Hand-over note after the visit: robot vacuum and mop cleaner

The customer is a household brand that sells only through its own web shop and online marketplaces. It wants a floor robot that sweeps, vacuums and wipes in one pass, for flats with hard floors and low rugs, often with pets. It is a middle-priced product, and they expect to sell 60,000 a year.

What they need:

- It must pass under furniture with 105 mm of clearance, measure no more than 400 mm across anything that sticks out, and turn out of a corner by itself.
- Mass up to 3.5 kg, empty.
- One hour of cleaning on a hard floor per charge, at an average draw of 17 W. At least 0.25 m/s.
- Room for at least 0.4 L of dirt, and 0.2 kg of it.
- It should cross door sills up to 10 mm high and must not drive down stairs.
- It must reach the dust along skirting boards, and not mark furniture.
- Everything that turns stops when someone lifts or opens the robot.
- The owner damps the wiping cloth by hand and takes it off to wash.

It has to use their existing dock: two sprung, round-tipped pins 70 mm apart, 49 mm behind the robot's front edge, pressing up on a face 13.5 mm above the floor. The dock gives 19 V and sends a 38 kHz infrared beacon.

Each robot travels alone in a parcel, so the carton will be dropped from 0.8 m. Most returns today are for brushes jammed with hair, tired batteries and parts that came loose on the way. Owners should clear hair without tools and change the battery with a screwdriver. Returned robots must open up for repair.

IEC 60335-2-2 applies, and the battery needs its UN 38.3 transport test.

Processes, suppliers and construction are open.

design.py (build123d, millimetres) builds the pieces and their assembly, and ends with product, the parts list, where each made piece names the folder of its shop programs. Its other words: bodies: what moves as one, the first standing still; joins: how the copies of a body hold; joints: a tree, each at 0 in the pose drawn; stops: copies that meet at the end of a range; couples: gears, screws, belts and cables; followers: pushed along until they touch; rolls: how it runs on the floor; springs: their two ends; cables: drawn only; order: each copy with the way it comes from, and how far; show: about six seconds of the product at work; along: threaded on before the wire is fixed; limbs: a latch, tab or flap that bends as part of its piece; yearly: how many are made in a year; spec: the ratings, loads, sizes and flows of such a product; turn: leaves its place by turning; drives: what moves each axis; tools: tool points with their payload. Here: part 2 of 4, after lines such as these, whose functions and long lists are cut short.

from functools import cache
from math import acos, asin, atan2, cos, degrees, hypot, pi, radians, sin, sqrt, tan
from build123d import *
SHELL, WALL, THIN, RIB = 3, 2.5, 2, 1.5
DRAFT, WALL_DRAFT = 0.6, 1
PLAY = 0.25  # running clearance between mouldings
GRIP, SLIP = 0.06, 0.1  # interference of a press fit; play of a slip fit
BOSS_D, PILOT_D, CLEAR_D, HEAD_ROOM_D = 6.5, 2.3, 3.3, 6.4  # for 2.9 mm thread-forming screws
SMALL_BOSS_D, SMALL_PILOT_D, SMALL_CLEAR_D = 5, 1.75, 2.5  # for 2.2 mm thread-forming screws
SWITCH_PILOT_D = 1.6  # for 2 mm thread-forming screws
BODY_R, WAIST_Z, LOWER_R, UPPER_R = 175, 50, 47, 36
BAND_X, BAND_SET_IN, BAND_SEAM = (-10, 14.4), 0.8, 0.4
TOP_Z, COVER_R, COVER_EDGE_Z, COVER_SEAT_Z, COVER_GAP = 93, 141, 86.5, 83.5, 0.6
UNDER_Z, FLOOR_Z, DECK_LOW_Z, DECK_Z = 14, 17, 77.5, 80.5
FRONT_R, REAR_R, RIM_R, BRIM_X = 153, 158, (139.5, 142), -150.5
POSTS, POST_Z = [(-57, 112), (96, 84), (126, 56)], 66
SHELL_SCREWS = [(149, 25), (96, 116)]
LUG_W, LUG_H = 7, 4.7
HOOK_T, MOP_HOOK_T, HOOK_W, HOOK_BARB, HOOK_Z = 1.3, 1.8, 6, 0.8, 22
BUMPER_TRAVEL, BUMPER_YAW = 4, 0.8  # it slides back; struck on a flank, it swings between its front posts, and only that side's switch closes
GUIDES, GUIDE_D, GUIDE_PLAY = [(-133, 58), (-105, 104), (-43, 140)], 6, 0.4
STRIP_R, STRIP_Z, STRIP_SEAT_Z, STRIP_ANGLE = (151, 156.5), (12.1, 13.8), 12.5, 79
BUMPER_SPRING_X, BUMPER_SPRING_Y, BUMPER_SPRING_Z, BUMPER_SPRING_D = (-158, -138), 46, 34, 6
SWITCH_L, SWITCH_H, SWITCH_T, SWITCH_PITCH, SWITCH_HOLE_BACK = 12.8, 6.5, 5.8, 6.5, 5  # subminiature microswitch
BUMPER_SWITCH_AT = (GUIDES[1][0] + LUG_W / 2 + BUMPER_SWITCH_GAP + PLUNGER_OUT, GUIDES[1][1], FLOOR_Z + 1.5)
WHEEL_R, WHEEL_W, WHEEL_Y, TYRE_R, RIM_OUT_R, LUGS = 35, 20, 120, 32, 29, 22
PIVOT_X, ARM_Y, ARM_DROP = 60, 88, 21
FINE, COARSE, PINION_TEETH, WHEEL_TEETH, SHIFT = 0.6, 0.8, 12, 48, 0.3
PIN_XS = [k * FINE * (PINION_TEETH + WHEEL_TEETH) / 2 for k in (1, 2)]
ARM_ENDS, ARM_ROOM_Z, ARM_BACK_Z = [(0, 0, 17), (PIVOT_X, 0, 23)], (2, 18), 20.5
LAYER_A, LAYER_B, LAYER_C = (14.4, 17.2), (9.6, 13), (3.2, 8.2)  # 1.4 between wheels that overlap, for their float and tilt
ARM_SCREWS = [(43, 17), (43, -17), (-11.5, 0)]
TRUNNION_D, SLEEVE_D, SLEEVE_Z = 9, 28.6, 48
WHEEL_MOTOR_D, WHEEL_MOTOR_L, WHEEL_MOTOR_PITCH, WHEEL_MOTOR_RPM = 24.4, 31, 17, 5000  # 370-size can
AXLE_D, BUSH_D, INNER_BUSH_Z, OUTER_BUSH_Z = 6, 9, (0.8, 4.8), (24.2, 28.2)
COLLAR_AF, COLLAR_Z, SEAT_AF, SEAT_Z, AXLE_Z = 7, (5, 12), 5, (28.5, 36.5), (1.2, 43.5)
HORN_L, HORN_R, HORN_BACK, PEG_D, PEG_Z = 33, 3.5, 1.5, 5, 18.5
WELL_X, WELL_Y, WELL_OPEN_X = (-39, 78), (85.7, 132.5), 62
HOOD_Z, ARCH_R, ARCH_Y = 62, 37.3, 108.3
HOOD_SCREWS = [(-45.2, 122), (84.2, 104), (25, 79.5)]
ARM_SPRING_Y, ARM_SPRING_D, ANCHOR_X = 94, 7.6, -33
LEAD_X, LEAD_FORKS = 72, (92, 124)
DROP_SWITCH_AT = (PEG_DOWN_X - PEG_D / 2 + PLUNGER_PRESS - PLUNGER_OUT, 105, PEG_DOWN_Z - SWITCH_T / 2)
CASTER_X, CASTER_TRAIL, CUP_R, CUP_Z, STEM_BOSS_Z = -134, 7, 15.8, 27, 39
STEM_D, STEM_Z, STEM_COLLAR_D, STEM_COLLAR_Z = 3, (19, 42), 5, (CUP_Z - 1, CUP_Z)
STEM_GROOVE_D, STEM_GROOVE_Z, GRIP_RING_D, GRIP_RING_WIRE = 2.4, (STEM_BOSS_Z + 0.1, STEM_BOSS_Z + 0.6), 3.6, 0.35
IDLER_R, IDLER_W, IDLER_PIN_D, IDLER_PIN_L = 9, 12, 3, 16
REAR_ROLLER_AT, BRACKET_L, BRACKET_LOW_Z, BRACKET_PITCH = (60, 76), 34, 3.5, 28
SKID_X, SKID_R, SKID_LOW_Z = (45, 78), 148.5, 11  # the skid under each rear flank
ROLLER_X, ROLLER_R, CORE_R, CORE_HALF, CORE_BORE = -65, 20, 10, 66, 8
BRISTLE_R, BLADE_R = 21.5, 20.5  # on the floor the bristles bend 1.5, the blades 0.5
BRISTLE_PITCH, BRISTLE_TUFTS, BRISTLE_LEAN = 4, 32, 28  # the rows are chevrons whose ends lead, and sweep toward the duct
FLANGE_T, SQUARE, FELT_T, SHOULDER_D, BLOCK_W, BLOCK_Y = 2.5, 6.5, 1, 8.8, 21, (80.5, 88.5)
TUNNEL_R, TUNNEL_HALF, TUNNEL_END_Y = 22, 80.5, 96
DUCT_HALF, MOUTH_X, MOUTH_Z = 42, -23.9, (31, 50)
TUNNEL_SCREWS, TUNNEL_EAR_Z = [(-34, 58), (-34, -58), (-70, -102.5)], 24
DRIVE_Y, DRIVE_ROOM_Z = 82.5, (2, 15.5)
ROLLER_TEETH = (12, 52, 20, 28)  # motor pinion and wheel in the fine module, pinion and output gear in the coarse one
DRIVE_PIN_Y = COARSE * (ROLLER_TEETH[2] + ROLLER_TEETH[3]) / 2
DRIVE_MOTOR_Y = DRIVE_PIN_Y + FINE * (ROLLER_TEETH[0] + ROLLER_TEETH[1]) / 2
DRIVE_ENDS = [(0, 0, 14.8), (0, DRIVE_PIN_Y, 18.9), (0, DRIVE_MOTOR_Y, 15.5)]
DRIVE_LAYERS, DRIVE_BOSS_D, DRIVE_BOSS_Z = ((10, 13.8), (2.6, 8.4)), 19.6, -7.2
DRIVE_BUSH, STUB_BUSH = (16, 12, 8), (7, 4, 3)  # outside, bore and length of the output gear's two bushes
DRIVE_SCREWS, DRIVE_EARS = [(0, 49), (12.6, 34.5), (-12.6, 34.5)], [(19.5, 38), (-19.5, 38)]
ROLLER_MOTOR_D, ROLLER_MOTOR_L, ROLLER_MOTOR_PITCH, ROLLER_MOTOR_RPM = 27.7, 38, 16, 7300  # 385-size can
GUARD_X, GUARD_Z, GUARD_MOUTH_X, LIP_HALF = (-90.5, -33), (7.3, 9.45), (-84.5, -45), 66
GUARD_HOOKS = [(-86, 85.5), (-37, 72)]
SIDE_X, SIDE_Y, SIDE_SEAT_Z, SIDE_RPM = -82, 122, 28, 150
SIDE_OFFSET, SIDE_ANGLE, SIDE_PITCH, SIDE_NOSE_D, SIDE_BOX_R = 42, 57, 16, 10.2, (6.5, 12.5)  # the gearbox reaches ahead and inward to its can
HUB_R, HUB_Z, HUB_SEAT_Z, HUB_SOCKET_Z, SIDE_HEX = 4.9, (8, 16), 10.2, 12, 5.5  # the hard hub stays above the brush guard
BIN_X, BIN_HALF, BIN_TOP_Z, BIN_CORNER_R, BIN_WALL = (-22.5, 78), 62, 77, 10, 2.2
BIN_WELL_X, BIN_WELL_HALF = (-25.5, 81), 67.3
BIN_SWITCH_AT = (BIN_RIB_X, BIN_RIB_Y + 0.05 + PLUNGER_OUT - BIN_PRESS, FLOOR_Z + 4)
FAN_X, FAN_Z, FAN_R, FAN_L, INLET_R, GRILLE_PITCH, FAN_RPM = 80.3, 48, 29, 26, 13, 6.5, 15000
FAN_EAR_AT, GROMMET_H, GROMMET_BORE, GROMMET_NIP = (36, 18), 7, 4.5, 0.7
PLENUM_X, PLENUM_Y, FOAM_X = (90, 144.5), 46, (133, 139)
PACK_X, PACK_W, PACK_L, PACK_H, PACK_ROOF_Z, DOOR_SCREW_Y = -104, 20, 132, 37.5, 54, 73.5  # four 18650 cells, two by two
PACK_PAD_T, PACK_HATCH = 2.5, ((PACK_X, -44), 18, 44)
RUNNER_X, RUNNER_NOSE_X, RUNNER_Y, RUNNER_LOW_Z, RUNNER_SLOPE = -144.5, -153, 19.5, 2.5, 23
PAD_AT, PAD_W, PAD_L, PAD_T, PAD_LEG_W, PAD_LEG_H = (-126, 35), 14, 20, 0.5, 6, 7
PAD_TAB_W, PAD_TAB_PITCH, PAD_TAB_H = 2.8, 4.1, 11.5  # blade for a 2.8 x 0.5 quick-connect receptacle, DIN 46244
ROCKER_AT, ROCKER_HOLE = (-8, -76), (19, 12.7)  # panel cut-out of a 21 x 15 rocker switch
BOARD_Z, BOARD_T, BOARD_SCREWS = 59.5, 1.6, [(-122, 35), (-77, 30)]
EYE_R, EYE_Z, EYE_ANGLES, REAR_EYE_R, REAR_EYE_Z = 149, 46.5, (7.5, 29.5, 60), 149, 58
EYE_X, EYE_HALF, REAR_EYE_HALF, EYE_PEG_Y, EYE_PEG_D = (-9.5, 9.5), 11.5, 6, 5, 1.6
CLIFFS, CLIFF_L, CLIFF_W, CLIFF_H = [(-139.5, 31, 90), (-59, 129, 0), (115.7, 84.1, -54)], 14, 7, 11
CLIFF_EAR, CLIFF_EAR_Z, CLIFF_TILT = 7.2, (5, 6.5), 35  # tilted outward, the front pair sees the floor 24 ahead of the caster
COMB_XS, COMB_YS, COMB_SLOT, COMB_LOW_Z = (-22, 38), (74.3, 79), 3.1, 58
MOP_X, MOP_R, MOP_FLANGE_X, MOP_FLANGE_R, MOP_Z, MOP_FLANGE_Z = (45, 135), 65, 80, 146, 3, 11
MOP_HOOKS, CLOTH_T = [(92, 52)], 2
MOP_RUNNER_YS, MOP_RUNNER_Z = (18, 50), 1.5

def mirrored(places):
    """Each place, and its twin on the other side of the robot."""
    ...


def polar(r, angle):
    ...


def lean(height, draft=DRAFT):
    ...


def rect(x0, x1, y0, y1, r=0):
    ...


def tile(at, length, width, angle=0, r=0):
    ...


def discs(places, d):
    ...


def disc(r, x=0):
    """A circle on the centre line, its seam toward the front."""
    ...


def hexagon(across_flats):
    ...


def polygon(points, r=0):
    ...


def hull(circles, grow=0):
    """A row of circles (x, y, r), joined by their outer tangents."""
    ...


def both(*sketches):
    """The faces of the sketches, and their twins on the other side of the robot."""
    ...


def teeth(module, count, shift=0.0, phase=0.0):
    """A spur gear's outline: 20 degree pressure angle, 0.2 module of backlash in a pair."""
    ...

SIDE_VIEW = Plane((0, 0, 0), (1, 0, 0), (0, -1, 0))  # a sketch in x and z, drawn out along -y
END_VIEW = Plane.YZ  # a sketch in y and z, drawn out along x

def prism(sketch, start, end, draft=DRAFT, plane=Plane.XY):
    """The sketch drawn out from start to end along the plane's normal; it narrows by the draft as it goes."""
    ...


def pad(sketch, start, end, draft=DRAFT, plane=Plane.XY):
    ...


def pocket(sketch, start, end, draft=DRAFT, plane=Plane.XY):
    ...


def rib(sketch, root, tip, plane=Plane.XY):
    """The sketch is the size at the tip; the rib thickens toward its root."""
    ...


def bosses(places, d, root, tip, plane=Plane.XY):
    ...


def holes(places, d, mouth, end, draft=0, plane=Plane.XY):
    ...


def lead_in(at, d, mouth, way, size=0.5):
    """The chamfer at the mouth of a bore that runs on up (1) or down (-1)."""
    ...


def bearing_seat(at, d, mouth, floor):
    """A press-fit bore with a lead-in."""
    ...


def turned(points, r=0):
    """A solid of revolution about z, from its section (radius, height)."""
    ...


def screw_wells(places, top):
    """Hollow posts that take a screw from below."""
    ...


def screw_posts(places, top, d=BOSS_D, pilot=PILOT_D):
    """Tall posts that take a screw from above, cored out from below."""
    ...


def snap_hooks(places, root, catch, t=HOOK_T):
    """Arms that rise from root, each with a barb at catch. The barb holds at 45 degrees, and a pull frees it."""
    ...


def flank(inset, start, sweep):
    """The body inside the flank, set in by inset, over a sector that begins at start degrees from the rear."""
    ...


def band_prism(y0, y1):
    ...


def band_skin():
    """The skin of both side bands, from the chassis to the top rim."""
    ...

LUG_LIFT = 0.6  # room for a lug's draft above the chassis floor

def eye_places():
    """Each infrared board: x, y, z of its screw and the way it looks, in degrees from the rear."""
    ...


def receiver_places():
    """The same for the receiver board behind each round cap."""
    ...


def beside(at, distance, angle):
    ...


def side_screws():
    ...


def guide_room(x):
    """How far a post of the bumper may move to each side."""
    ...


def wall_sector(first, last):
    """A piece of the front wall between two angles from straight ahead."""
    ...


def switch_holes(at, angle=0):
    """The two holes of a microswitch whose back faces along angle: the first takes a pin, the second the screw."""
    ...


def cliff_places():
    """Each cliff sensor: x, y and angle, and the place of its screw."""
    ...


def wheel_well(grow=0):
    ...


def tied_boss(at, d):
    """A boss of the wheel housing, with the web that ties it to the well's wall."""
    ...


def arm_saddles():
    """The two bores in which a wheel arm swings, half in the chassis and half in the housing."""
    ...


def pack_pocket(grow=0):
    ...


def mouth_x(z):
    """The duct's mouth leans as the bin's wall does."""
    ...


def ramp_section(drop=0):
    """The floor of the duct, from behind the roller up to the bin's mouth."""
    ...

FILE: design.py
def make_chassis():
    base, under = FLOOR_Z - 1, UNDER_Z - 1
    with BuildPart() as p:
        # Walls behind bumper and rear shell, notched for sensors, springs, lugs and gearmotors
        taper = lean(DECK_LOW_Z - base)
        wall = turned([(FRONT_R - SHELL, base), (FRONT_R, base), (FRONT_R - taper, DECK_LOW_Z), (FRONT_R - SHELL + taper, DECK_LOW_Z)])
        add(wall & prism(rect(-200, BAND_X[1], -200, 200), base, DECK_LOW_Z)[0])
        add([wall & sector for sector in prism(both(rect(PLENUM_X[0] - 7, 200, PLENUM_Y, 200)), base, DECK_LOW_Z)])
        for places, half in ((eye_places(), EYE_HALF), (receiver_places(), REAR_EYE_HALF)):
            for at in places:
                pocket(tile(at, 20, 2 * half + 0.4, at[3]), at[2], DECK_Z, -DRAFT)
        pocket(both(tile(SHELL_SCREWS[1], 34, LUG_W + 2)), base - 0.5, DECK_Z, -DRAFT)
        pocket(both(rect(-160, -110, BUMPER_SPRING_Y, 72), rect(-160, -140, -1, 15)), EYE_Z, DECK_Z, -DRAFT)
        pocket(both(tile((-146, BUMPER_SPRING_Y), 14, BUMPER_SPRING_D + 1)), BUMPER_SPRING_Z - BUMPER_SPRING_D / 2 - 0.3, DECK_Z, -DRAFT)
        for x, y in GUIDES:
            reach = LUG_W / 2 + guide_room(x) + 0.7
            pocket(both(wall_sector(degrees(asin((y - reach) / FRONT_R)), degrees(asin((y + reach) / (FRONT_R - SHELL))))), base - 0.5, DECK_Z, -DRAFT)
        pocket(both(wall_sector(*[degrees(asin(y / FRONT_R)) for _, y in GUIDES[1:]])), SIDE_SEAT_Z - 1, DECK_Z, -DRAFT)
        # Floor
        with BuildSketch() as floor:
            Circle(REAR_R)
            add(rect(-200, BAND_X[0], -200, 200), mode=Mode.SUBTRACT)
            Circle(FRONT_R + 0.2)
        pad(floor.sketch, UNDER_Z, FLOOR_Z, 0)
        # Lower halves of the side bands, each tied to the wall
        lower = band_prism(-190, 190) & prism(disc(190), UNDER_Z, WAIST_Z, 0)[0]
        add([skin & lower for skin in band_skin()])
        ties = prism(both(rect(1.5, 1.5 + RIB, FRONT_R - 1.5, 180)), WAIST_Z - 4, base, -DRAFT)
        add([tie & flank(BAND_SET_IN + 1, 0, 360) for tie in ties])
        pad(both((disc(SKID_R) - disc(SKID_R - THIN)) & rect(*SKID_X, 0, 200)), UNDER_Z, SKID_LOW_Z, 0)
        pad(disc(7), UNDER_Z, SKID_LOW_Z, 45)  # a dimple, on which the sprue is cut off flush
        pocket(disc(6), FLOOR_Z, SKID_LOW_Z + WALL, 45)
        # Wheel wells
        rib(both(wheel_well(THIN)), base, WHEEL_R)
        for side in (1, -1):
            rib([f if side > 0 else f.mirror(Plane.XZ) for at in HOOD_SCREWS for f in tied_boss(at, BOSS_D)], base, WHEEL_R)
        pocket(both(wheel_well()), WHEEL_R, FLOOR_Z)
        pocket(both(rect(WELL_X[0] + 0.3, WELL_OPEN_X, WELL_Y[0] + 0.3, WELL_Y[1] - 0.3, 1.5)), under, FLOOR_Z + 0.01, 0)
        add([s for bore in arm_saddles() for s in (bore, bore.mirror(Plane.XZ))], mode=Mode.SUBTRACT)
        holes(mirrored(HOOD_SCREWS), PILOT_D, WHEEL_R, FLOOR_Z - 0.5, DRAFT)
        # Caster cup and battery pocket
        bosses([(CASTER_X, 0)], 2 * CUP_R + 3.4, base, CUP_Z + THIN)
        bosses([(CASTER_X, 0)], STEM_D + 4.6, CUP_Z, STEM_BOSS_Z)
        rib(rect(-FRONT_R + 1.5, PACK_X, -6, 6), base, CUP_Z + THIN)
        pad(pack_pocket(THIN), base, PACK_ROOF_Z + THIN)
        holes([(CASTER_X, 0)], 2 * CUP_R + 0.2, under, CUP_Z, DRAFT)
        holes([(CASTER_X, 0)], STEM_D + 0.2, CUP_Z - 1, STEM_BOSS_Z + 1)
        lead_in((CASTER_X, 0), STEM_D + 0.2, CUP_Z, 1, 0.3)
        pocket(pack_pocket(), under, PACK_ROOF_Z)
        pocket(tile(*PACK_HATCH, r=2), PACK_ROOF_Z - 1, BOARD_Z, 0)  # the pack's plug and the slack of its lead lie here
        rib(both(tile((PACK_X + 11.2, 59.5), RIB, 5)), PACK_ROOF_Z + 1, BOARD_Z)
        bosses(mirrored([(PACK_X, DOOR_SCREW_Y)]), SMALL_BOSS_D, base, FLOOR_Z + 5)
        holes(mirrored([(PACK_X, DOOR_SCREW_Y)]), SMALL_PILOT_D, under, FLOOR_Z + 6)
        # Roller bay and the ramp of the duct
        ramp_half = DUCT_HALF - 0.3
        add(prism(polygon(ramp_section()), -50, 50, 0, SIDE_VIEW)[0] & prism(rect(-60, 0, -ramp_half, ramp_half), base, 40)[0])
        add(prism(polygon(ramp_section(THIN)), -50, 50, 0, SIDE_VIEW)[0] & prism(rect(-60, 0, THIN - ramp_half, ramp_half - THIN), under, 40)[0], mode=Mode.SUBTRACT)
        with BuildSketch() as bay:
            add(tile((ROLLER_X, 0), 2 * TUNNEL_R, 2 * TUNNEL_HALF))
            add(rect(ROLLER_X - BLOCK_W / 2 - 0.3, ROLLER_X + BLOCK_W / 2 + 0.3, -TUNNEL_END_Y, 0))
            add(rect(ROLLER_X - 16.5, ROLLER_X + 16.5, 0, DRIVE_Y + DRIVE_ROOM_Z[1] + STUB_BUSH[2] + 2.5))
        pocket(bay.sketch, under, FLOOR_Z + 0.01, 0)
        bosses(TUNNEL_SCREWS, BOSS_D, base, TUNNEL_EAR_Z)
        holes(TUNNEL_SCREWS, PILOT_D, TUNNEL_EAR_Z + 1, UNDER_Z + 1.2)
        # Slots and ledges for the hooks of brush guard and mop plate
        for x, y, t in [*[(*at, HOOK_T) for at in GUARD_HOOKS], *[(*at, MOP_HOOK_T) for at in MOP_HOOKS]]:
            rib(both(rect(x - HOOK_W / 2, x + HOOK_W / 2, y + 0.2, y + 2)), base, HOOK_Z - 0.1)
            pocket(both(rect(x - HOOK_W / 2 - 0.6, x + HOOK_W / 2 + 0.6, y - t - 1.2, y + 0.13)), under, FLOOR_Z + 0.01, 0)
        # Seats of the side brush motors
        screw_wells(side_screws(), SIDE_SEAT_Z)
        bosses(mirrored([(SIDE_X, SIDE_Y)]), SIDE_NOSE_D + 3.6, UNDER_Z, SIDE_SEAT_Z)
        holes(mirrored([(SIDE_X, SIDE_Y)]), SIDE_NOSE_D + 0.6, under, SIDE_SEAT_Z + 1, DRAFT)
        # Posts for upper body, main board, fan and infrared boards
        screw_wells(mirrored(POSTS), POST_Z)
        rib(both(rect(BOARD_SCREWS[0][0], PACK_X - PACK_W / 2 - 1.5, BOARD_SCREWS[0][1] - 1, BOARD_SCREWS[0][1] + 1)), base, PACK_ROOF_Z)
        screw_posts(mirrored(BOARD_SCREWS[:1]), BOARD_Z)
        ears, shoulder = mirrored([(FAN_X + FAN_EAR_AT[1], FAN_EAR_AT[0])]), FAN_Z - GROMMET_H / 2
        bosses(ears, GROMMET_BORE + 3.5, base, shoulder)
        bosses(ears, GROMMET_BORE - 0.1, shoulder - 1, shoulder + GROMMET_H - GROMMET_NIP)
        holes(ears, GROMMET_BORE + 0.5, shoulder - THIN, under, -DRAFT)
        holes(ears, SMALL_PILOT_D, shoulder + GROMMET_H, shoulder - 0.5)
        # The wall's notches square the infrared boards; on the flanks, where it is open, a peg does
        flank_eye = eye_places()[-2]
        rib(both(tile(beside(flank_eye, EYE_PEG_Y - 1, flank_eye[3] - 90), THIN, 4, flank_eye[3])), base, EYE_Z)
        pad(discs(mirrored([beside(flank_eye, EYE_PEG_Y, flank_eye[3] - 90)]), EYE_PEG_D - SLIP), EYE_Z - 1, EYE_Z + BOARD_T - 0.2, 0)
        screw_posts([at[:2] for at in eye_places()], EYE_Z, SMALL_BOSS_D, SMALL_PILOT_D)
        screw_posts([at[:2] for at in receiver_places()], REAR_EYE_Z, SMALL_BOSS_D, SMALL_PILOT_D)
        # Exhaust passage, with the rails that hold the foam
        rib(both(rect(*PLENUM_X, PLENUM_Y, PLENUM_Y + 1.2)), base, DECK_LOW_Z - 0.3)
        rails = [rect(x, x + 1.2, PLENUM_Y - 5, PLENUM_Y + 0.6) for x in (FOAM_X[0] - 1.9, FOAM_X[1] + 0.7)]
        rib(both(*rails), base, DECK_LOW_Z - 3)
        # Bumper: guide slots, spring seats and switch seats
        pocket(both(*[tile((x + BUMPER_TRAVEL / 2, y), GUIDE_D + BUMPER_TRAVEL, GUIDE_D + 2 * guide_room(x), r=2) for x, y in GUIDES]), under, FLOOR_Z + 0.01, 0)
        seat, half = BUMPER_SPRING_X[1], BUMPER_SPRING_D / 2 + 0.6
        cheeks = [rect(-sqrt((FRONT_R - 1.3) ** 2 - (y + 0.7) ** 2), seat + 1, y, y + 1.4) for y in (BUMPER_SPRING_Y + half, BUMPER_SPRING_Y - half - 1.4)]
        rib(both(*cheeks, rect(seat, seat + RIB, BUMPER_SPRING_Y - half - 1.4, BUMPER_SPRING_Y + half + 1.4)), base, BUMPER_SPRING_Z + 4.5)
        (x, y, z), (locator, screw) = BUMPER_SWITCH_AT, switch_holes(BUMPER_SWITCH_AT)
        pad(both(rect(x + 2.5, x + SWITCH_H + 0.7, y - SWITCH_L / 2, y + SWITCH_L / 2)), base, z, 0)
        pad(discs(mirrored([locator]), 2 - SLIP), z - 1, z + 3, 0)
        holes(mirrored([screw]), SWITCH_PILOT_D, z + 1, under)
        # Sockets of the cliff sensors, each with its screw boss
        rib(both(*[tile(at, CLIFF_L + 2.8, CLIFF_W + 2.8, at[2]) for at in CLIFFS]), base, FLOOR_Z + 3)
        bosses([at[3] for at in cliff_places()], SMALL_BOSS_D, base, FLOOR_Z + CLIFF_EAR_Z[0])
        holes([at[3] for at in cliff_places()], SMALL_PILOT_D, FLOOR_Z + CLIFF_H, FLOOR_Z - 1)
        pocket(both(*[tile(at, CLIFF_L + PLAY, CLIFF_W + PLAY, at[2]) for at in CLIFFS]), FLOOR_Z, FLOOR_Z + 4, 0)
        pocket(both(*[tile(beside(at, 1.4, at[2] + 90), CLIFF_L - 3, CLIFF_W + 0.8, at[2]) for at in CLIFFS]), under, FLOOR_Z + 4, 0)
        # Rear rollers, rear shell, charging pads and main switch
        pocket(both(tile(REAR_ROLLER_AT, 2 * IDLER_R - 1, IDLER_W + 1.5, r=1)), under, FLOOR_Z + 0.01, 0)
        brackets = mirrored([(REAR_ROLLER_AT[0] + way * BRACKET_PITCH / 2, REAR_ROLLER_AT[1]) for way in (1, -1)])
        bosses(brackets, SMALL_BOSS_D, base, FLOOR_Z + 4)
        holes(brackets, SMALL_PILOT_D, under, FLOOR_Z + 5)
        pad(discs(mirrored(SHELL_SCREWS), BOSS_D), base, FLOOR_Z + LUG_LIFT - 0.08, 0)
        holes(mirrored(SHELL_SCREWS), SMALL_CLEAR_D, under, FLOOR_Z + 1)
        legs = (1, 2 * PAD_TAB_PITCH + PAD_TAB_W), (-1, PAD_LEG_W)
        pocket(both(*[tile((PAD_AT[0], PAD_AT[1] + way * (PAD_L - PAD_T) / 2), wide + PLAY, 1.2) for way, wide in legs]), under, FLOOR_Z + 0.01, 0)
        pocket(tile(ROCKER_AT, ROCKER_HOLE[0] + 0.2, ROCKER_HOLE[1] + 0.1), under, FLOOR_Z + 0.01, 0)
        # Combs for the leads, tied to the wheel wells; the deck shuts their slots
        rib(both(*[rect(x - 0.8, x + 0.8, COMB_YS[0] - 3.3, COMB_YS[1] + 3.3) for x in COMB_XS]), base, DECK_LOW_Z - 0.3)
        rib(both(*[rect(x - 0.8, x + 0.8, COMB_YS[1], WELL_Y[0] - 1) for x in COMB_XS]), base, WHEEL_R - 0.5)
        pocket(both(*[tile((x, y), 6, COMB_SLOT) for x in COMB_XS for y in COMB_YS]), COMB_LOW_Z, DECK_Z, -DRAFT)
        # Seat of the bin switch, guides of the bin, and ribs that stiffen the floor
        (x, y, z), (locator, screw) = BIN_SWITCH_AT, switch_holes(BIN_SWITCH_AT, 90)
        rib(rect(x - SWITCH_L / 2, x + SWITCH_L / 2, y + 3, y + SWITCH_H + 0.5), base, z)
        pad(discs([locator], 2 - SLIP), z - 1, z + 3, 0)
        holes([screw], SWITCH_PILOT_D, z + 1, FLOOR_Z - 1.5)
        rib(both(*[rect(x, x + 12, BIN_HALF - 0.5, BIN_HALF + 1) for x in (-10, 48)]), base, FLOOR_Z + 6)
        rib(both(rect(BIN_WELL_X[1] + 6, 134, 69, 69 + RIB), rect(110, 110 + RIB, PLENUM_Y + 0.5, 70), *[rect(x, x + RIB, WELL_Y[1] + 1, sqrt((FRONT_R - 1.5) ** 2 - x * x)) for x in (-30, -15, 1.5)]), base, FLOOR_Z + 10)
        rib([rect(x, x + RIB, -PLENUM_Y - 0.5, PLENUM_Y + 0.5).face() for x in (110, 122)], base, FLOOR_Z + 1.5)
    return p.part


def make_bumper_strip():
    # It laps under the floor, which backs it against knocks; its posts run in the guide slots and carry the bumper
    with BuildPart() as p:
        with BuildSketch() as plan:
            Circle(STRIP_R[1])
            Circle(STRIP_R[0], mode=Mode.SUBTRACT)
            add(polygon([(0, 0), polar(300, 180 - STRIP_ANGLE), (-300, 0), polar(300, 180 + STRIP_ANGLE)]), mode=Mode.INTERSECT)
            for x, y in mirrored(GUIDES):
                reach = STRIP_R[0] + 2.5 - hypot(x, y)
                add(Location((x, y, 0), degrees(atan2(y, x))) * rect(-5.5, reach, -5.5, 5.5, 1.5))
            add(disc(CUP_R + 0.2, CASTER_X - BUMPER_TRAVEL), mode=Mode.SUBTRACT)
            # Eyes round the hubs of the side brushes
            eyes, room = mirrored([(SIDE_X - BUMPER_TRAVEL / 2, SIDE_Y)]), 2 * HUB_R + BUMPER_TRAVEL + 1.4
            add(discs(eyes, room + 8) & disc(STRIP_R[1] + 1))
            add(discs(eyes, room), mode=Mode.SUBTRACT)
        pad(plan.sketch, *STRIP_Z, 0)
        pad(discs(mirrored(GUIDES), GUIDE_D), STRIP_Z[1] - 0.5, FLOOR_Z + LUG_LIFT - 0.05)
        holes(mirrored(GUIDES), SMALL_CLEAR_D, STRIP_Z[1] - 0.5, FLOOR_Z + 1, -DRAFT)
        holes(mirrored(GUIDES), SMALL_CLEAR_D, STRIP_Z[0] - 1, STRIP_Z[1])
        holes(mirrored(GUIDES), 4.7, STRIP_Z[0] - 1, STRIP_SEAT_Z)
    return p.part


def make_battery_door():
    low, end = UNDER_Z - THIN, PACK_X + PACK_W / 2 + 2
    with BuildPart() as p:
        pad(tile((PACK_X, 0), PACK_W + 5, 2 * DOOR_SCREW_Y + 8, r=3), low, UNDER_Z, 0)
        pad([tile((PACK_X, y), PACK_W + 1, RIB).face() for y in (-60, -20, 20, 60)], UNDER_Z - 1, UNDER_Z + 0.8, 0)
        # Two runners lift the nose over a threshold and lead it on to the brush guard
        pad(both(rect(RUNNER_X, PACK_X, RUNNER_Y - 3, RUNNER_Y + 3)), low, UNDER_Z, 0)
        top = STRIP_Z[0] - 0.4  # the nose reaches under the bumper's strip
        heel = RUNNER_NOSE_X + (top - 0.6 - RUNNER_LOW_Z) / tan(radians(RUNNER_SLOPE))
        keel = polygon([(RUNNER_X, low + 1), (RUNNER_X, top), (RUNNER_NOSE_X, top), (RUNNER_NOSE_X, top - 0.6), (heel, RUNNER_LOW_Z),
                        (CASTER_X + 14, RUNNER_LOW_Z), (end - 0.1, GUARD_Z[0] - 0.3), (end, low + 1)])
        add([blade & prism(keel, -40, 40, 0, SIDE_VIEW)[0] for blade in prism(both(rect(-160, -80, RUNNER_Y - 0.9, RUNNER_Y + 0.9)), RUNNER_LOW_Z - 0.1, UNDER_Z, -DRAFT)])
        holes(mirrored([(PACK_X, DOOR_SCREW_Y)]), SMALL_CLEAR_D, UNDER_Z - 3, UNDER_Z + 1)
    return p.part


def make_charging_pad(folded=True):
    """A plated contact whose three legs pass through the floor and are folded over it, beside an upright blade for the lead; z = 0 is its contact face."""
    half, bend = PAD_L / 2, 2 * PAD_T

    def channel(height, kept):
        """The section of a leg on the side +y, cut off at the height kept or folded over at height."""
        tab = PAD_LEG_H - (height - bend) - pi / 2 * 1.5 * PAD_T
        with BuildSketch() as s:
            add(rect(-half, half, 0, height, bend))
            add(rect(PAD_T - half, half - PAD_T, PAD_T, height - PAD_T, PAD_T), mode=Mode.SUBTRACT)
            add(rect(0, half + 1, -1, kept or height + 1), mode=Mode.INTERSECT)
            if not kept:
                add(rect(0, half - bend - tab, bend, height + 1), mode=Mode.SUBTRACT)
        return s.sketch

    leg = channel(FLOOR_Z - UNDER_Z + bend, None) if folded else channel(PAD_LEG_H + 3, PAD_LEG_H)
    with BuildPart() as p:
        pad(tile((0, 0), PAD_W, PAD_L - 2 * bend - 1, r=1), 0, PAD_T, 0)
        pad([leg.face().mirror(Plane.YZ)], -PAD_LEG_W / 2, PAD_LEG_W / 2, 0, END_VIEW)
        for x, section in ((-PAD_TAB_PITCH, leg), (0, channel(PAD_TAB_H + 3, PAD_TAB_H)), (PAD_TAB_PITCH, leg)):
            pad(section, x - PAD_TAB_W / 2, x + PAD_TAB_W / 2, 0, END_VIEW)
    return p.part


def pin_seat():
    """A keyhole that opens downward, slit above so that it springs: the wheel pulls out with its pin, to be freed of hair."""
    half = [(0.6, IDLER_R + 10), (0.6, IDLER_R), (1.2, IDLER_R), (1.2, IDLER_R - 2), (2.1, IDLER_R - 4.5)]
    with BuildSketch() as s:
        add(discs([(CASTER_TRAIL, IDLER_R)], IDLER_PIN_D - GRIP))
        add(polygon([(CASTER_TRAIL + x, z) for x, z in [*half, *[(-x, z) for x, z in half[::-1]]]]))
    return s.sketch


def make_caster_fork():
    cheek, top = (IDLER_W / 2 + 0.3, IDLER_PIN_L / 2), STEM_COLLAR_Z[0]
    with BuildPart() as p:
        pad(discs([(0, 0)], 2 * CUP_R - 1.6), top - 2.4, top, 0)
        bosses([(0, 0)], STEM_D + 4.4, top - 1, STEM_Z[0] - 0.2)
        outline = polygon([(-5, top - 1), (CASTER_TRAIL - 4, IDLER_R - 4), (CASTER_TRAIL + 4, IDLER_R - 4), (CASTER_TRAIL + 4.6, top - 1)])
        add([prism(outline, -20, 20, 0, SIDE_VIEW)[0] & blade for blade in prism(both(rect(-20, 20, cheek[0] + 0.2, cheek[1] + 0.2)), IDLER_R - 4, top, -DRAFT)])
        for side in (1, -1):
            pocket(pin_seat(), side * 5, side * 20, 0, SIDE_VIEW)
        holes([(0, 0)], STEM_D - GRIP, top + 1, STEM_Z[0] - 1)
        lead_in((0, 0), STEM_D - GRIP, top, -1, 0.3)
    return p.part


def stem_section(groove=True):
    r, (z0, z1), (g0, g1) = STEM_D / 2, STEM_Z, STEM_GROOVE_Z
    collar = [(r, STEM_COLLAR_Z[0]), *[(STEM_COLLAR_D / 2, z) for z in STEM_COLLAR_Z], (r, STEM_COLLAR_Z[1])]
    neck = [(r, g0), (STEM_GROOVE_D / 2, g0), (STEM_GROOVE_D / 2, g1), (r, g1)] if groove else []
    return [(0, z0), (r - 0.3, z0), (r, z0 + 0.3), *collar, *neck, (r, z1 - 0.5), (r - 0.4, z1), (0, z1)]


def make_caster_stem():
    """A thin steel pivot, so that the wheel's grip on a hard floor turns it. A grip ring keeps it in, and a pull takes the caster out."""
    with BuildPart() as p:
        add(turned(stem_section()))
    return p.part


def make_idler_wheel():
    """The wheel of the caster and of both rear rollers."""
    w, bore = IDLER_W / 2, (IDLER_PIN_D + PLAY) / 2
    half = [(bore, w), (3.2, w), (3.35, 1), (IDLER_R - 2.35, 1), (IDLER_R - 2.2, w - 0.3), (IDLER_R - 1, w - 0.3), (IDLER_R - 0.2, w - 1.6)]
    with BuildPart() as p:
        add(turned([*half, (IDLER_R, 0), *[(r, -z) for r, z in half[::-1]]]))
    return p.part


def make_roller_bracket():
    half = IDLER_W / 2 + 0.4
    with BuildPart() as p:
        pad(tile((0, 0), BRACKET_L, 2 * half + 4.2, r=2), UNDER_Z, BRACKET_LOW_Z)
        for way, rise in ((-1, 16), (1, 7)):  # its nose and its tail slope up
            pocket(polygon([(4 * way, BRACKET_LOW_Z), (4 * way, 0), (way * BRACKET_L, 0), (way * BRACKET_L, BRACKET_LOW_Z + rise)]), -20, 20, 0, SIDE_VIEW)
        pocket(tile((0, 0), BRACKET_L + 2, 2 * half), UNDER_Z - THIN, BRACKET_LOW_Z - 1, -DRAFT)
        pocket(tile((0, 0), 2 * IDLER_R + 1.5, 2 * half), UNDER_Z - 2.5, UNDER_Z + 1, 0)
        holes([(BRACKET_PITCH / 2, 0), (-BRACKET_PITCH / 2, 0)], SMALL_CLEAR_D, UNDER_Z + 1, UNDER_Z - 3)
        holes([(0, IDLER_R)], IDLER_PIN_D - GRIP, -20, 20, 0, SIDE_VIEW)
    return p.part


def mop_plan(inset=0):
    with BuildSketch() as s:
        add(disc(MOP_R - inset, MOP_X[1] - MOP_R))
        add(rect(0, MOP_X[1] - MOP_R, -80, 80), mode=Mode.SUBTRACT)
        add(rect(MOP_X[0] + inset, MOP_X[1] - MOP_R, inset - MOP_R, MOP_R - inset))
        fillet(s.vertices().group_by(Axis.X)[0], 8 - inset)
    return s.sketch


def make_mop_plate():
    with BuildPart() as p:
        with BuildSketch() as flange:
            add(disc(MOP_FLANGE_R))
            add(rect(MOP_FLANGE_X, 200, -200, 200), mode=Mode.INTERSECT)
            fillet(flange.vertices(), 3)
        pad(flange.sketch, MOP_FLANGE_Z, UNDER_Z - 0.2, 0)
        # Notches through which the rear cliff sensors see the floor
        rear_cliff = CLIFFS[2]
        pocket(both(tile(beside(rear_cliff, 4, rear_cliff[2] + 90), CLIFF_L, 16, rear_cliff[2])), MOP_FLANGE_Z - 1, UNDER_Z, 0)
        # Runners that lead the front edge over a threshold; the chassis backs them
        edge = MOP_X[0]
        nose = edge - 1.5 - (MOP_FLANGE_Z - MOP_RUNNER_Z) / tan(radians(RUNNER_SLOPE))
        keel = polygon([(nose, MOP_FLANGE_Z), (edge - 1.5, MOP_RUNNER_Z), (edge - 0.4, MOP_RUNNER_Z), (edge - 0.4, MOP_Z + 0.5),
                        (edge + 1, MOP_Z + 0.5), (edge + 1, UNDER_Z - 0.2), (nose, UNDER_Z - 0.2)])
        blades = prism(both(*[rect(nose - 1, edge + 2, y - 0.9, y + 0.9) for y in MOP_RUNNER_YS]), MOP_RUNNER_Z - 0.1, UNDER_Z, -DRAFT)
        add([blade & prism(keel, -60, 60, 0, SIDE_VIEW)[0] for blade in blades])
        pad(mop_plan(), UNDER_Z, MOP_Z, 0.6)
        pocket(mop_plan(THIN), UNDER_Z, MOP_Z + THIN)
        rib([tile((x, 0), 1.3, 2 * (half - 1.2)).face() for x, half in ((66, MOP_R), (108, 53.2))], MOP_Z + 1, UNDER_Z - 0.5)
        snap_hooks(MOP_HOOKS, MOP_Z + THIN, HOOK_Z, MOP_HOOK_T)
    return p.part


def make_mop_cloth():
    with BuildPart() as p:
        pad(mop_plan(), 0, CLOTH_T, 0)
    return p.part


def make_hook_tape():
    with BuildPart() as p:
        pad(tile((0, 0), 20, 84, r=2), CLOTH_T, MOP_Z, 0)
    return p.part


# Wheel modules

def arm_bosses(z0, z1):
    """The three bosses of the gear case, each run into the wall."""
    return prism([tile((x + (0 if y else -1.2), y * 1.06), *((4.6, 6.6) if y else (7, 4.6)), r=2.2).face() for x, y in ARM_SCREWS], z0, z1, -DRAFT)


def make_gear_case():
    z0, z1 = ARM_ROOM_Z
    with BuildPart() as p:
        pad(hull(ARM_ENDS), z0, ARM_BACK_Z)
        pocket(hull(ARM_ENDS, -THIN), z0, z1)
        add([b & prism(hull(ARM_ENDS, -1), z0, ARM_BACK_Z, 0)[0] for b in arm_bosses(z0, z1 + 1)])
        holes(ARM_SCREWS, SMALL_PILOT_D, z0, z1 - 4, DRAFT)
        # Sleeve round the motor: the outer pivot, with two thrust ribs
        bosses([(0, 0)], SLEEVE_D - 0.06, ARM_BACK_Z - 1, SLEEVE_Z)
        rib(both(tile((0, SLEEVE_D / 2 + 0.5), RIB, 3)), ARM_BACK_Z - 1, WELL_Y[1] - ARM_Y - 0.5)
        holes([(0, 0)], WHEEL_MOTOR_D + 0.15, ARM_BACK_Z, SLEEVE_Z + 1, -DRAFT)
        lead_in((0, 0), WHEEL_MOTOR_D + 0.65, SLEEVE_Z, -1, 0.4)
        holes([(0, 0)], 8.9, z1 - 1, ARM_BACK_Z + 1)
        holes(mirrored([(0, WHEEL_MOTOR_PITCH / 2)]), CLEAR_D, z1 - 1, ARM_BACK_Z + 1)
        # Blind seats, in which the cover traps the gear pins; the wheel hub shuts the outer bush in, the axle's collar the inner one
        for x, layer in zip(PIN_XS, (LAYER_A, LAYER_B)):
            bosses([(x, 0)], 4.4, z1 + 1, layer[1] + PLAY)
        holes([(x, 0) for x in PIN_XS], 2 + SLIP / 2, z0, ARM_BACK_Z - 1.2)
        for tip in (COLLAR_Z[1] + 0.2, OUTER_BUSH_Z[1]):
            bosses([(PIVOT_X, 0)], BUSH_D + 3.6, z1 + 1, tip)
        bearing_seat((PIVOT_X, 0), BUSH_D, *OUTER_BUSH_Z[::-1])
        holes([(PIVOT_X, 0)], AXLE_D + 1.6, OUTER_BUSH_Z[1], COLLAR_Z[1], DRAFT)
    return p.part


def make_right_gear_cover():
    z0 = ARM_ROOM_Z[0]
    with BuildPart() as p:
        pad(hull(ARM_ENDS), 0, z0, 0)
        # Lip that laps into the case
        lip = prism(hull(ARM_ENDS, -THIN - 0.15), z0, z0 + 0.5, 0)[0] - prism(hull(ARM_ENDS, -THIN - 1.15), 0, z0 + 1, 0)[0]
        add(lip - prism(discs(ARM_SCREWS, 9), 0, z0 + 1, 0))
        # Horn with the peg for the spring, and the inner pivot
        pad(tile((0, (HORN_L + HORN_R) / 2), 2 * HORN_R, HORN_L + HORN_R, r=HORN_R - 0.1), -HORN_BACK, z0, 0)
        bosses([(0, HORN_L)], PEG_D, z0 - 1, PEG_Z)
        holes([(0, HORN_L)], 2.4, -HORN_BACK, PEG_Z - 5, DRAFT)
        pad(discs([(0, 0)], TRUNNION_D + 4), 1, WELL_Y[0] - ARM_Y + 0.3, 0)
        pad(discs([(0, 0)], TRUNNION_D), WELL_Y[0] - ARM_Y + 0.5, WELL_Y[0] - ARM_Y - 2.5)
        holes([(0, 0)], TRUNNION_D - 4, WELL_Y[0] - ARM_Y - 3, 0, DRAFT)
        for x, layer in zip(PIN_XS, (LAYER_B, LAYER_C)):
            bosses([(x, 0)], 4.6, z0 - 1, layer[0] - 0.3 - PLAY)
        holes([(x, 0) for x in PIN_XS], 2.02, 1, ARM_BACK_Z, -DRAFT)
        bosses([(PIVOT_X, 0)], BUSH_D + 4, z0 - 1, INNER_BUSH_Z[1])
        bearing_seat((PIVOT_X, 0), BUSH_D, *INNER_BUSH_Z[::-1])
        holes([(PIVOT_X, 0)], AXLE_D + 0.6, ARM_BACK_Z, -1)
        holes(ARM_SCREWS, SMALL_CLEAR_D, -1, z0 + 1)
    return p.part


def make_left_gear_cover():
    with BuildPart() as p:
        add(make_right_gear_cover())
        mirror(about=Plane.XZ, mode=Mode.REPLACE)
    return p.part

def pinion(z, shaft):
    with BuildPart() as p:
        pad(teeth(FINE, PINION_TEETH, SHIFT), z[0] - 0.6, z[1] + 0.4, 0)
        holes([(0, 0)], shaft - GRIP, z[0] - 1, z[1] + 1)
        lead_in((0, 0), shaft - GRIP, z[1] + 0.4, -1, 0.3)
    return p.part


def cluster(wheel, wheel_z, small, small_z, hub_r):
    """A wheel with a pinion under it, turning on a 2 mm pin."""
    with BuildPart() as p:
        pad(wheel, *wheel_z, 0)
        pad(small, small_z[0] - 0.3, wheel_z[0] + 0.1, 0)
        rim = wheel.bounding_box().max.X - 3.2
        add(turned([(hub_r, wheel_z[1] + 1), (hub_r, wheel_z[0] + THIN), (rim, wheel_z[0] + THIN), (rim, wheel_z[1] + 1)]), mode=Mode.SUBTRACT)
        core_r = small.bounding_box().max.X - 3.6
        if core_r > hub_r + 1:
            add(turned([(hub_r - 0.2, 0), (core_r + 0.1, 0), (core_r, wheel_z[0]), (hub_r, wheel_z[0])]), mode=Mode.SUBTRACT)
        holes([(0, 0)], 2.2, 0, ARM_BACK_Z)
    return p.part


def make_wheel_pinion():
    return pinion(LAYER_A, 2)


def make_first_gear():
    return cluster(teeth(FINE, WHEEL_TEETH, -SHIFT, 0.5), LAYER_A, teeth(FINE, PINION_TEETH, SHIFT), LAYER_B, 3)


def make_second_gear():
    return cluster(teeth(FINE, WHEEL_TEETH, -SHIFT, 0.5), LAYER_B, teeth(COARSE, PINION_TEETH, SHIFT), LAYER_C, 3)


def make_axle_gear():
    rim, web = COARSE * WHEEL_TEETH / 2 - 3.4, (COLLAR_Z[0] + 0.6, COLLAR_Z[0] + 2.8)
    with BuildPart() as p:
        pad(teeth(COARSE, WHEEL_TEETH, -SHIFT, 0.5), *LAYER_C, 0)
        holes([(0, 0)], 2 * rim, 0, web[0])
        holes([(0, 0)], 2 * rim, LAYER_C[1] + 1, web[1])
        pad(discs([(0, 0)], COLLAR_AF + 4.5), *COLLAR_Z, 0)
        pocket(hexagon(COLLAR_AF + 0.1), 0, ARM_BACK_Z, 0)
        lead_in((0, 0), COLLAR_AF + 0.4, COLLAR_Z[0], 1, 0.5)
    return p.part


def make_axle():
    with BuildPart() as p:
        pad(discs([(0, 0)], AXLE_D - 0.05), AXLE_Z[0], SEAT_Z[0], 0)
        chamfer(p.faces().sort_by(Axis.Z)[0].edges(), 0.4)
        pad(hexagon(COLLAR_AF), *COLLAR_Z, 0)
        pad(hexagon(SEAT_AF), *SEAT_Z, 0)  # the washer seats on its end, so the nut's force stays out of the plastic
        pad(discs([(0, 0)], 4), SEAT_Z[0], AXLE_Z[1], 0)  # M4
    return p.part


WHEEL_Z = WHEEL_Y - WHEEL_W / 2 - ARM_Y, WHEEL_Y + WHEEL_W / 2 - ARM_Y


def make_wheel_hub():
    z0, z1 = WHEEL_Z
    web, inner = (SEAT_Z[1] - WALL, SEAT_Z[1]), RIM_OUT_R - THIN
    with BuildPart() as p:
        add(turned([(0, SEAT_Z[0]), (5, SEAT_Z[0]), (5.1, web[0]), (inner - 0.15, web[0]), (inner, z0), (RIM_OUT_R + 1.5, z0), (RIM_OUT_R + 1.5, z0 + 1.2), (RIM_OUT_R + 0.08, z0 + 1.2),
                    (RIM_OUT_R - 0.12, z1), (inner, z1), (inner - 0.1, web[1]), (0, web[1])]))
        pad([tile(polar(RIM_OUT_R, a), 2.4, 3, a).face() for a in range(0, 360, 60)], z0 + 1, z1 - 3)  # keys for the tyre
        rib([tile(polar(18, a), 19, RIB, a).face() for a in range(0, 360, 60)], web[1] - 1, z1 - 2)
        rib([tile(polar(18, a), 19, RIB, a).face() for a in range(30, 360, 60)], web[0] + 1, z0 + 3)
        pocket(hexagon(SEAT_AF - GRIP), z0, z1, 0)
        pocket(hexagon(SEAT_AF + 0.2), SEAT_Z[0], SEAT_Z[0] + 0.8, 14)
    return p.part


def make_tyre():
    z0, z1 = WHEEL_Z
    middle, hub = (z0 + z1) / 2, make_wheel_hub()
    with BuildPart() as p:
        add(turned([(TYRE_R, z0), (TYRE_R, z1), (RIM_OUT_R - 1, z1), (RIM_OUT_R - 1, z0)]))
        # Two staggered rows of block lugs
        block = polygon([(TYRE_R - 1, -3), (WHEEL_R - 0.5, -2.5), (WHEEL_R, -1.8), (WHEEL_R, 1.8), (WHEEL_R - 0.5, 2.5), (TYRE_R - 1, 3)])
        for phase, edge in ((0.5, z0), (0, z1)):
            pad([(Rot(0, 0, 90 + (k + phase) * 360 / LUGS) * block).face() for k in range(LUGS)], middle, edge, 0)
        add(hub, mode=Mode.SUBTRACT)
    return p.part


def make_right_wheel_housing():
    top = HOOD_Z - WALL
    arch = lambda grow: prism(discs([(0, WHEEL_R)], 2 * (ARCH_R + grow)), -150, -90, 0, SIDE_VIEW)[0] & prism(rect(-50, 50, ARCH_Y - grow, WELL_Y[1] + grow - 0.3), WHEEL_R + 8, TOP_Z)[0]
    with BuildPart() as p:
        pad(wheel_well(THIN), WHEEL_R, HOOD_Z)
        add(arch(THIN + 0.1) & prism(rect(-50, 50, 0, 150), top, TOP_Z, 0)[0])
        for x, y in HOOD_SCREWS:
            inward = 90 if WELL_X[0] < x < WELL_X[1] else 0 if x < 0 else 180
            pad(Location((x, y, 0), inward) * rect(-BOSS_D / 2, 5.5, -BOSS_D / 2, BOSS_D / 2, 2), WHEEL_R, WHEEL_R + WALL, 0)
        pocket(wheel_well(), WHEEL_R, top)
        add(arch(0) & prism(rect(-50, 50, 0, 150), top - 1, TOP_Z, 0)[0], mode=Mode.SUBTRACT)
        add(arm_saddles(), mode=Mode.SUBTRACT)
        holes(HOOD_SCREWS, CLEAR_D, WHEEL_R - 1, WHEEL_R + 4)
        # The arm's upper stop, and the slot whose front edge stops the horn
        pad(tile((0, ARM_Y + 10), 3, 14), top + 1, WHEEL_R + ARM_ENDS[1][2] - 0.08, 0)
        stop = PIVOT_X - (HOOD_Z - WHEEL_R) * tan(radians(ARM_DROP)) - HORN_R / cos(radians(ARM_DROP))
        pocket(rect(stop, PIVOT_X + HORN_R + 1, ARM_Y - HORN_BACK - 0.45, ARM_Y + 2.6), top - 1, HOOD_Z + 1, 0)
        pocket(rect(PIVOT_X - HORN_R - 1, PIVOT_X + HORN_R + 1, ARM_Y, ARM_Y + PEG_Z + 0.8), top - 1, HOOD_Z + 1, 0)
        # Forks that hold the motor's leads, spring anchor, and seat, pin and boss of the drop switch
        rib([tile((LEAD_X + way * 2.05, y), 1.3, 5).face() for y in LEAD_FORKS for way in (1, -1)], HOOD_Z - 1, HOOD_Z + 9)
        bosses([(ANCHOR_X, ARM_SPRING_Y)], 4.6, HOOD_Z - 1, WHEEL_R + HORN_L + 2)
        holes([(ANCHOR_X, ARM_SPRING_Y)], SMALL_PILOT_D, TOP_Z, HOOD_Z - 0.5)
        (x, y, z), (locator, screw) = DROP_SWITCH_AT, switch_holes(DROP_SWITCH_AT, 180)
        pad(rect(x - SWITCH_H - 0.7, x - 2.5, y - SWITCH_L / 2, y + SWITCH_L / 2), HOOD_Z - 1, z, 0)
        pad(discs([locator], 2 - SLIP), z - 1, z + 3, 0)
        pad(discs([screw], 4.4), top + 1, z - 4.6, 0)
        holes([screw], SWITCH_PILOT_D, z + 1, z - 5)
    return p.part


def make_left_wheel_housing():
    with BuildPart() as p:
        add(make_right_wheel_housing())
        mirror(about=Plane.XZ, mode=Mode.REPLACE)
    return p.part


# Roller brush, its housing and its drive

def tunnel(grow):
    """The room round the roller, with its duct and its idle end; grown by the wall, it is the housing's outside."""
    r, low = TUNNEL_R + grow, FLOOR_Z - (0 if grow else 1)
    with BuildSketch() as section:
        with BuildLine():
            arc = CenterArc((ROLLER_X, ROLLER_R), r, 1, 178)
            Polyline(arc @ 1, (ROLLER_X - r - 0.07, low), (ROLLER_X + r + 0.07, low), arc @ 0)
        make_face()
    half = TUNNEL_HALF + grow
    barrel = prism(section.sketch, -100, 100, 0, SIDE_VIEW)[0] & prism(rect(-100, 0, -half - 0.2, half + 1 if grow else half + 0.1), low, 50)[0]
    mouth = lambda z: mouth_x(z) + (0 if grow else 1)
    roof = MOUTH_Z[1] + grow
    lip = [(mouth(roof) - 1.4, roof + 2.5), (mouth(roof) - 2.6, roof + 2.5), (mouth(roof) - 2.7, roof)] if grow else []  # it leads the bin's seal in
    side = polygon([(ROLLER_X, low), (mouth(low), low), (mouth(roof), roof), *lip, (MOUTH_X - 8 - grow / 4, roof), (ROLLER_X - 3, ROLLER_R + r - 0.8)])
    duct = prism(side, -60, 60, 0, SIDE_VIEW)[0] & prism(rect(-100, 0, -DUCT_HALF - grow, DUCT_HALF + grow), low, 60)[0]
    wide = BLOCK_W / 2 + 0.3 + grow
    idle = prism(rect(ROLLER_X - wide, ROLLER_X + wide, -TUNNEL_END_Y - grow, -70), low, ROLLER_R + BLOCK_W / 2 + grow)[0]
    return [barrel, duct, idle]


DRIVE_VIEW = Plane((ROLLER_X, DRIVE_Y, ROLLER_R), (-1, 0, 0), (0, 1, 0))


def make_brush_housing():
    with BuildPart() as p:
        add(tunnel(THIN))
        # Bracket that carries the gear case, screw ears and posts for the main board
        top = ROLLER_R + DRIVE_EARS[0][1] + 3.5
        pad(rect(ROLLER_X - 23.3, ROLLER_X + 23.3, DRIVE_Y - 4.2, DRIVE_Y + 1), ROLLER_R + 2, top)
        rib([tile((ROLLER_X + x, DRIVE_Y - 3.6), 4.6, 3).face() for x, _ in DRIVE_EARS], ROLLER_R + 2, top - 0.5)
        for x, y in TUNNEL_SCREWS:
            reach = rect(x - 10, x + BOSS_D / 2, y - BOSS_D / 2, y + BOSS_D / 2, 1.5) if y > -100 else rect(x - BOSS_D / 2, x + BOSS_D / 2, y - BOSS_D / 2, y + 6.3, 1.5)
            pad(reach, TUNNEL_EAR_Z, TUNNEL_EAR_Z + THIN, 0)
        bosses(mirrored(BOARD_SCREWS[1:]), BOSS_D, ROLLER_R + 12, BOARD_Z)
        add(tunnel(0), mode=Mode.SUBTRACT)
        holes(TUNNEL_SCREWS, CLEAR_D, TUNNEL_EAR_Z - 1, TUNNEL_EAR_Z + 4)
        holes(mirrored(BOARD_SCREWS[1:]), PILOT_D, BOARD_Z, ROLLER_R + TUNNEL_R + 2, DRAFT)
        # Flat end face with its bores
        pocket(rect(-40, 40, -20, 60), 0, 5, 0, DRIVE_VIEW)
        holes([(0, DRIVE_MOTOR_Y)], ROLLER_MOTOR_D + 1, 1, -4.5, 0, DRIVE_VIEW)
        holes(DRIVE_EARS, SMALL_PILOT_D, 1, -5.5, 0, DRIVE_VIEW)
        holes([(0, 0)], DRIVE_BOSS_D + 0.3, 1, -3, 0, DRIVE_VIEW)
    return p.part


def make_drive_case():
    z0, z1 = DRIVE_ROOM_Z
    with BuildPart() as p:
        rib(hull(DRIVE_ENDS), 0, z1)
        rib(polygon([(3.5, -13.9), (5.4, -14.05), (15.5, -9.75), (15.5, -8), (11, -9.3)]), 0, z1)  # ramp that lifts it over a threshold
        pad([tile((x * 0.9, y), 10, 6, r=2.5).face() for x, y in DRIVE_EARS], 0, z0, 0)
        pocket(hull(DRIVE_ENDS, -1.8), z1, z0)
        lugs = [tile((x * 1.06, y + (0 if x else 1.2)), *((6.2, 4.6) if x else (4.6, 7)), r=2.2).face() for x, y in DRIVE_SCREWS]
        add([b & prism(hull(DRIVE_ENDS, -1), 0, z1, 0)[0] for b in prism(lugs, z1, z0 - 1, -DRAFT)])
        holes(DRIVE_SCREWS, SMALL_PILOT_D, z1, z0 + 2, DRAFT)
        holes(DRIVE_EARS, SMALL_CLEAR_D, -1, z0 + 0.01)
        # Seat of the output gear's bush, which eight crush ribs grip along its whole length; the roller's felt washer shuts its mouth
        pad(discs([(0, 0)], DRIVE_BOSS_D), 1, DRIVE_BOSS_Z)
        seat, rib_r = z0 - DRIVE_BUSH[2], (DRIVE_BUSH[0] - GRIP) / 2
        holes([(0, 0)], DRIVE_BUSH[0] + 0.4, z0, seat, DRAFT)
        pad([tile(polar(rib_r + 0.5, a), 1, 1.2, a).face() for a in range(0, 360, 45)], z0 - 0.5, seat, -DRAFT)
        lead_in((0, 0), 2 * rib_r, z0 - 0.5, -1, 0.2)
        holes([(0, 0)], DRIVE_BUSH[1] + 0.6, DRIVE_BOSS_Z - 1, z0)
        holes([(0, DRIVE_MOTOR_Y)], 10 + SLIP, -1, z0 + 1)
        holes([(way * ROLLER_MOTOR_PITCH / 2, DRIVE_MOTOR_Y) for way in (1, -1)], 2.8, -1, z0 + 1)
        holes([(0, DRIVE_PIN_Y)], 2 - GRIP, z1, -1)
    return p.part


def make_drive_cover():
    z1 = DRIVE_ROOM_Z[1]
    with BuildPart() as p:
        pad(hull(DRIVE_ENDS), z1, z1 + THIN, 0)
        pad(discs([(0, DRIVE_PIN_Y)], 5), z1 + 1, DRIVE_LAYERS[0][1] + PLAY, 0)
        holes([(0, DRIVE_PIN_Y)], 2.05, z1 - 3, z1 + 0.9)
        pad(discs([(0, 0)], STUB_BUSH[0] + 3.6), z1 + 1, z1 + STUB_BUSH[2] + 1.8, 0)
        bearing_seat((0, 0), STUB_BUSH[0], z1, z1 + STUB_BUSH[2])
        holes(DRIVE_SCREWS, SMALL_CLEAR_D, z1 - 1, z1 + 3)
    return p.part


def make_roller_pinion():
    return pinion(DRIVE_LAYERS[0], 2.3)


def make_roller_cluster():
    return cluster(teeth(FINE, ROLLER_TEETH[1], -SHIFT, 0.5), DRIVE_LAYERS[0], teeth(COARSE, ROLLER_TEETH[2]), DRIVE_LAYERS[1], 3)


def make_roller_gear():
    (z0, z1), shoulder = DRIVE_LAYERS[1], DRIVE_ROOM_Z[1] - PLAY
    with BuildPart() as p:
        pad(teeth(COARSE, ROLLER_TEETH[3]), z0 - 0.3, z1, 0)
        pad(discs([(0, 0)], DRIVE_BUSH[1] - SLIP), z0, DRIVE_BOSS_Z)
        holes([(0, 0)], 15.5, z1 + 1, z0 + 3.4)
        pad(discs([(0, 0)], STUB_BUSH[1] - 0.2), z0 + 3, shoulder + STUB_BUSH[2] - 0.2, 0)
        pad(discs([(0, 0)], 5.4), z0 + 3, shoulder)
        holes([(0, 0)], 1.7, DRIVE_ROOM_Z[1] + 3, z0 + 4, DRAFT)
        pocket(tile((0, 0), SQUARE + 0.3, SQUARE + 0.3), DRIVE_BOSS_Z, z0 + 1.2)
    return p.part


SLOT_HEAD, SLOT_NECK, SLOT_R = 4.4, 2.2, (6.3, 8.3)  # the T-slots of the roller core


def make_roller_core():
    with BuildPart() as p:
        with BuildSketch():
            Circle(CORE_R)
            Rectangle(CORE_BORE, CORE_BORE, mode=Mode.SUBTRACT)
            with PolarLocations(0, 4):
                add(rect(*SLOT_R, -SLOT_HEAD / 2, SLOT_HEAD / 2), mode=Mode.SUBTRACT)
                add(rect(SLOT_R[0], CORE_R + 1, -SLOT_NECK / 2, SLOT_NECK / 2), mode=Mode.SUBTRACT)
        extrude(amount=CORE_HALF, both=True)
    return p.part


def strip_section(reach, tip):
    head, neck = SLOT_HEAD / 2 - 0.1, SLOT_NECK / 2 - 0.1
    half = [(SLOT_R[0] + 0.1, head), (SLOT_R[1] - 0.1, head), (SLOT_R[1] - 0.1, neck), (CORE_R + 0.5, neck), (reach, tip / 2)]
    return [*half, *[(x, -y) for x, y in half[::-1]]]


BLADE_SECTION = strip_section(BLADE_R, 1)


def make_beater_blade():
    with BuildPart() as p:
        pad(polygon(BLADE_SECTION), 0.2 - CORE_HALF, CORE_HALF - 0.2, 0)
    return p.part


def make_bristle_strip():
    with BuildPart() as p:
        pad(polygon(strip_section(CORE_R + 1, SLOT_NECK - 0.2)), 0.2 - CORE_HALF, CORE_HALF - 0.2, 0)
        last = (BRISTLE_TUFTS - 1) * BRISTLE_PITCH / 2
        for k in range(BRISTLE_TUFTS):
            z, root = k * BRISTLE_PITCH - last, CORE_R + 0.5
            angle = BRISTLE_LEAN * (1 - 2 * abs(z) / last)
            length = sqrt(BRISTLE_R**2 - (root * sin(radians(angle))) ** 2) - root * cos(radians(angle))
            fan = polygon([(0, z - 1), (length, z - BRISTLE_PITCH / 2 + 0.02), (length, z + BRISTLE_PITCH / 2 - 0.02), (0, z + 1)])
            pad(fan, -0.7, 0.7, 0, Plane((root, 0, 0), (*polar(1, angle), 0), (*polar(1, angle - 90), 0)))
    return p.part


def roller_end(stub, face):
    """A cup with a square plug for the core, a shoulder inside the felt washer, and a stub beyond face; z = 0 is the core's end."""
    floor = face - FELT_T - FLANGE_T
    with BuildPart() as p:
        pad(discs([(0, 0)], 2 * CORE_R), 0, face - FELT_T)
        holes([(0, 0)], 2 * CORE_R - 3.4, 0, floor, DRAFT)
        pad(tile((0, 0), CORE_BORE - SLIP + 2 * lean(floor), CORE_BORE - SLIP + 2 * lean(floor)), floor, -6)
        pad(discs([(0, 0)], SHOULDER_D), face - FELT_T, face, 0)
        pad(stub, face, face + 5)
        ends = p.faces().sort_by(Axis.Z)
        chamfer(ends[0].edges() + ends[-1].edges(), 0.4)
        holes([(0, 0)], 4.2, -7, face + 3.4, DRAFT)
    return p.part


DRIVE_FACE, IDLE_FACE = DRIVE_Y + DRIVE_BOSS_Z - CORE_HALF, BLOCK_Y[0] - CORE_HALF


def make_roller_drive_end():
    return roller_end(tile((0, 0), SQUARE, SQUARE, r=1.2), DRIVE_FACE)


def make_roller_idle_end():
    return roller_end(discs([(0, 0)], SQUARE), IDLE_FACE)


def make_felt_washer():
    with BuildPart() as p:
        pad(discs([(0, 0)], 2 * CORE_R - 2), 0, FELT_T, 0)
        holes([(0, 0)], SHOULDER_D + SLIP, -1, 2)
    return p.part


def make_bearing_block():
    depth = BLOCK_Y[1] - BLOCK_Y[0]
    with BuildPart() as p:
        pad(tile((0, 0), BLOCK_W, BLOCK_W, r=2), 0, depth)
        pocket(tile((0, 0), BLOCK_W - 3.6, BLOCK_W - 3.6, r=0.8), depth, THIN)
        bosses([(0, 0)], SQUARE + 3.8, 1, depth)
        holes([(0, 0)], SQUARE + PLAY, -1, depth - 1.6)
        lead_in((0, 0), SQUARE + PLAY, 0, 1)
    return p.part


def make_brush_guard():
    with BuildPart() as p:
        with BuildSketch() as plan:
            add(rect(*GUARD_X, -TUNNEL_HALF - 1.5, TUNNEL_HALF + 0.5, 1.5))
            add(rect(GUARD_X[0], ROLLER_X + 13, -TUNNEL_HALF - 9, -70, 2))
            add(rect(ROLLER_X - 13, ROLLER_X + 13, -TUNNEL_END_Y - 2, -70, 2))
            add(rect(GUARD_X[0], ROLLER_X - 16, 70, TUNNEL_HALF + 9, 2))
        pad(plan.sketch, *GUARD_Z, 0)
        pocket(rect(*GUARD_MOUTH_X, -CORE_HALF - 2, CORE_HALF + 2, 2), GUARD_Z[0] - 1, UNDER_Z, 0)
        # Walls that stand against the chassis, and the post that keeps the roller in its socket
        walls = [rect(GUARD_X[0] + 0.2, GUARD_X[0] + 1.9, -TUNNEL_HALF, TUNNEL_HALF), rect(GUARD_X[1] - 1.9, GUARD_X[1] - 0.2, -65, 65)]
        rib([w.face() for w in walls], GUARD_Z[1] - 1, UNDER_Z)
        rib(rect(ROLLER_X - 7, ROLLER_X + 7, -BLOCK_Y[1] - 2.1, -BLOCK_Y[1] - 0.3), GUARD_Z[1] - 1, ROLLER_R)
        pad(rect(GUARD_MOUTH_X[1] + 1.2, GUARD_MOUTH_X[1] + 2.4, -LIP_HALF, LIP_HALF), GUARD_Z[1] - 1, GUARD_Z[1] + 0.6, 0)  # bead that keeps the lip on
        snap_hooks(GUARD_HOOKS, GUARD_Z[1], HOOK_Z)
    return p.part


def lip_section():
    """A channel that grips the rear edge of the guard's mouth and its bead, with a blade that touches the floor."""
    x, (z0, z1), nip = GUARD_MOUTH_X[1], GUARD_Z, 0.15
    channel = [(x + 4, z0 + nip), (x, z0 + nip), (x, z1 - nip), (x + 1.2, z1 - nip), (x + 1.2, z1 + 0.6), (x + 2.4, z1 + 0.6), (x + 2.4, z1 - nip), (x + 4, z1 - nip)]
    return [(x - 6.5, 0), (x - 5.5, 0), (x - 0.5, z0 - 1.3), (x + 4, z0 - 1.3), *channel, (x + 4, z1 + 1.2), (x + 2.4, UNDER_Z - 0.3), (x + 1.4, UNDER_Z - 0.3), (x - 1.6, z0)]


def make_floor_lip():
    with BuildPart() as p:
        pad(polygon(lip_section()), -LIP_HALF, LIP_HALF, 0, SIDE_VIEW)
    return p.part
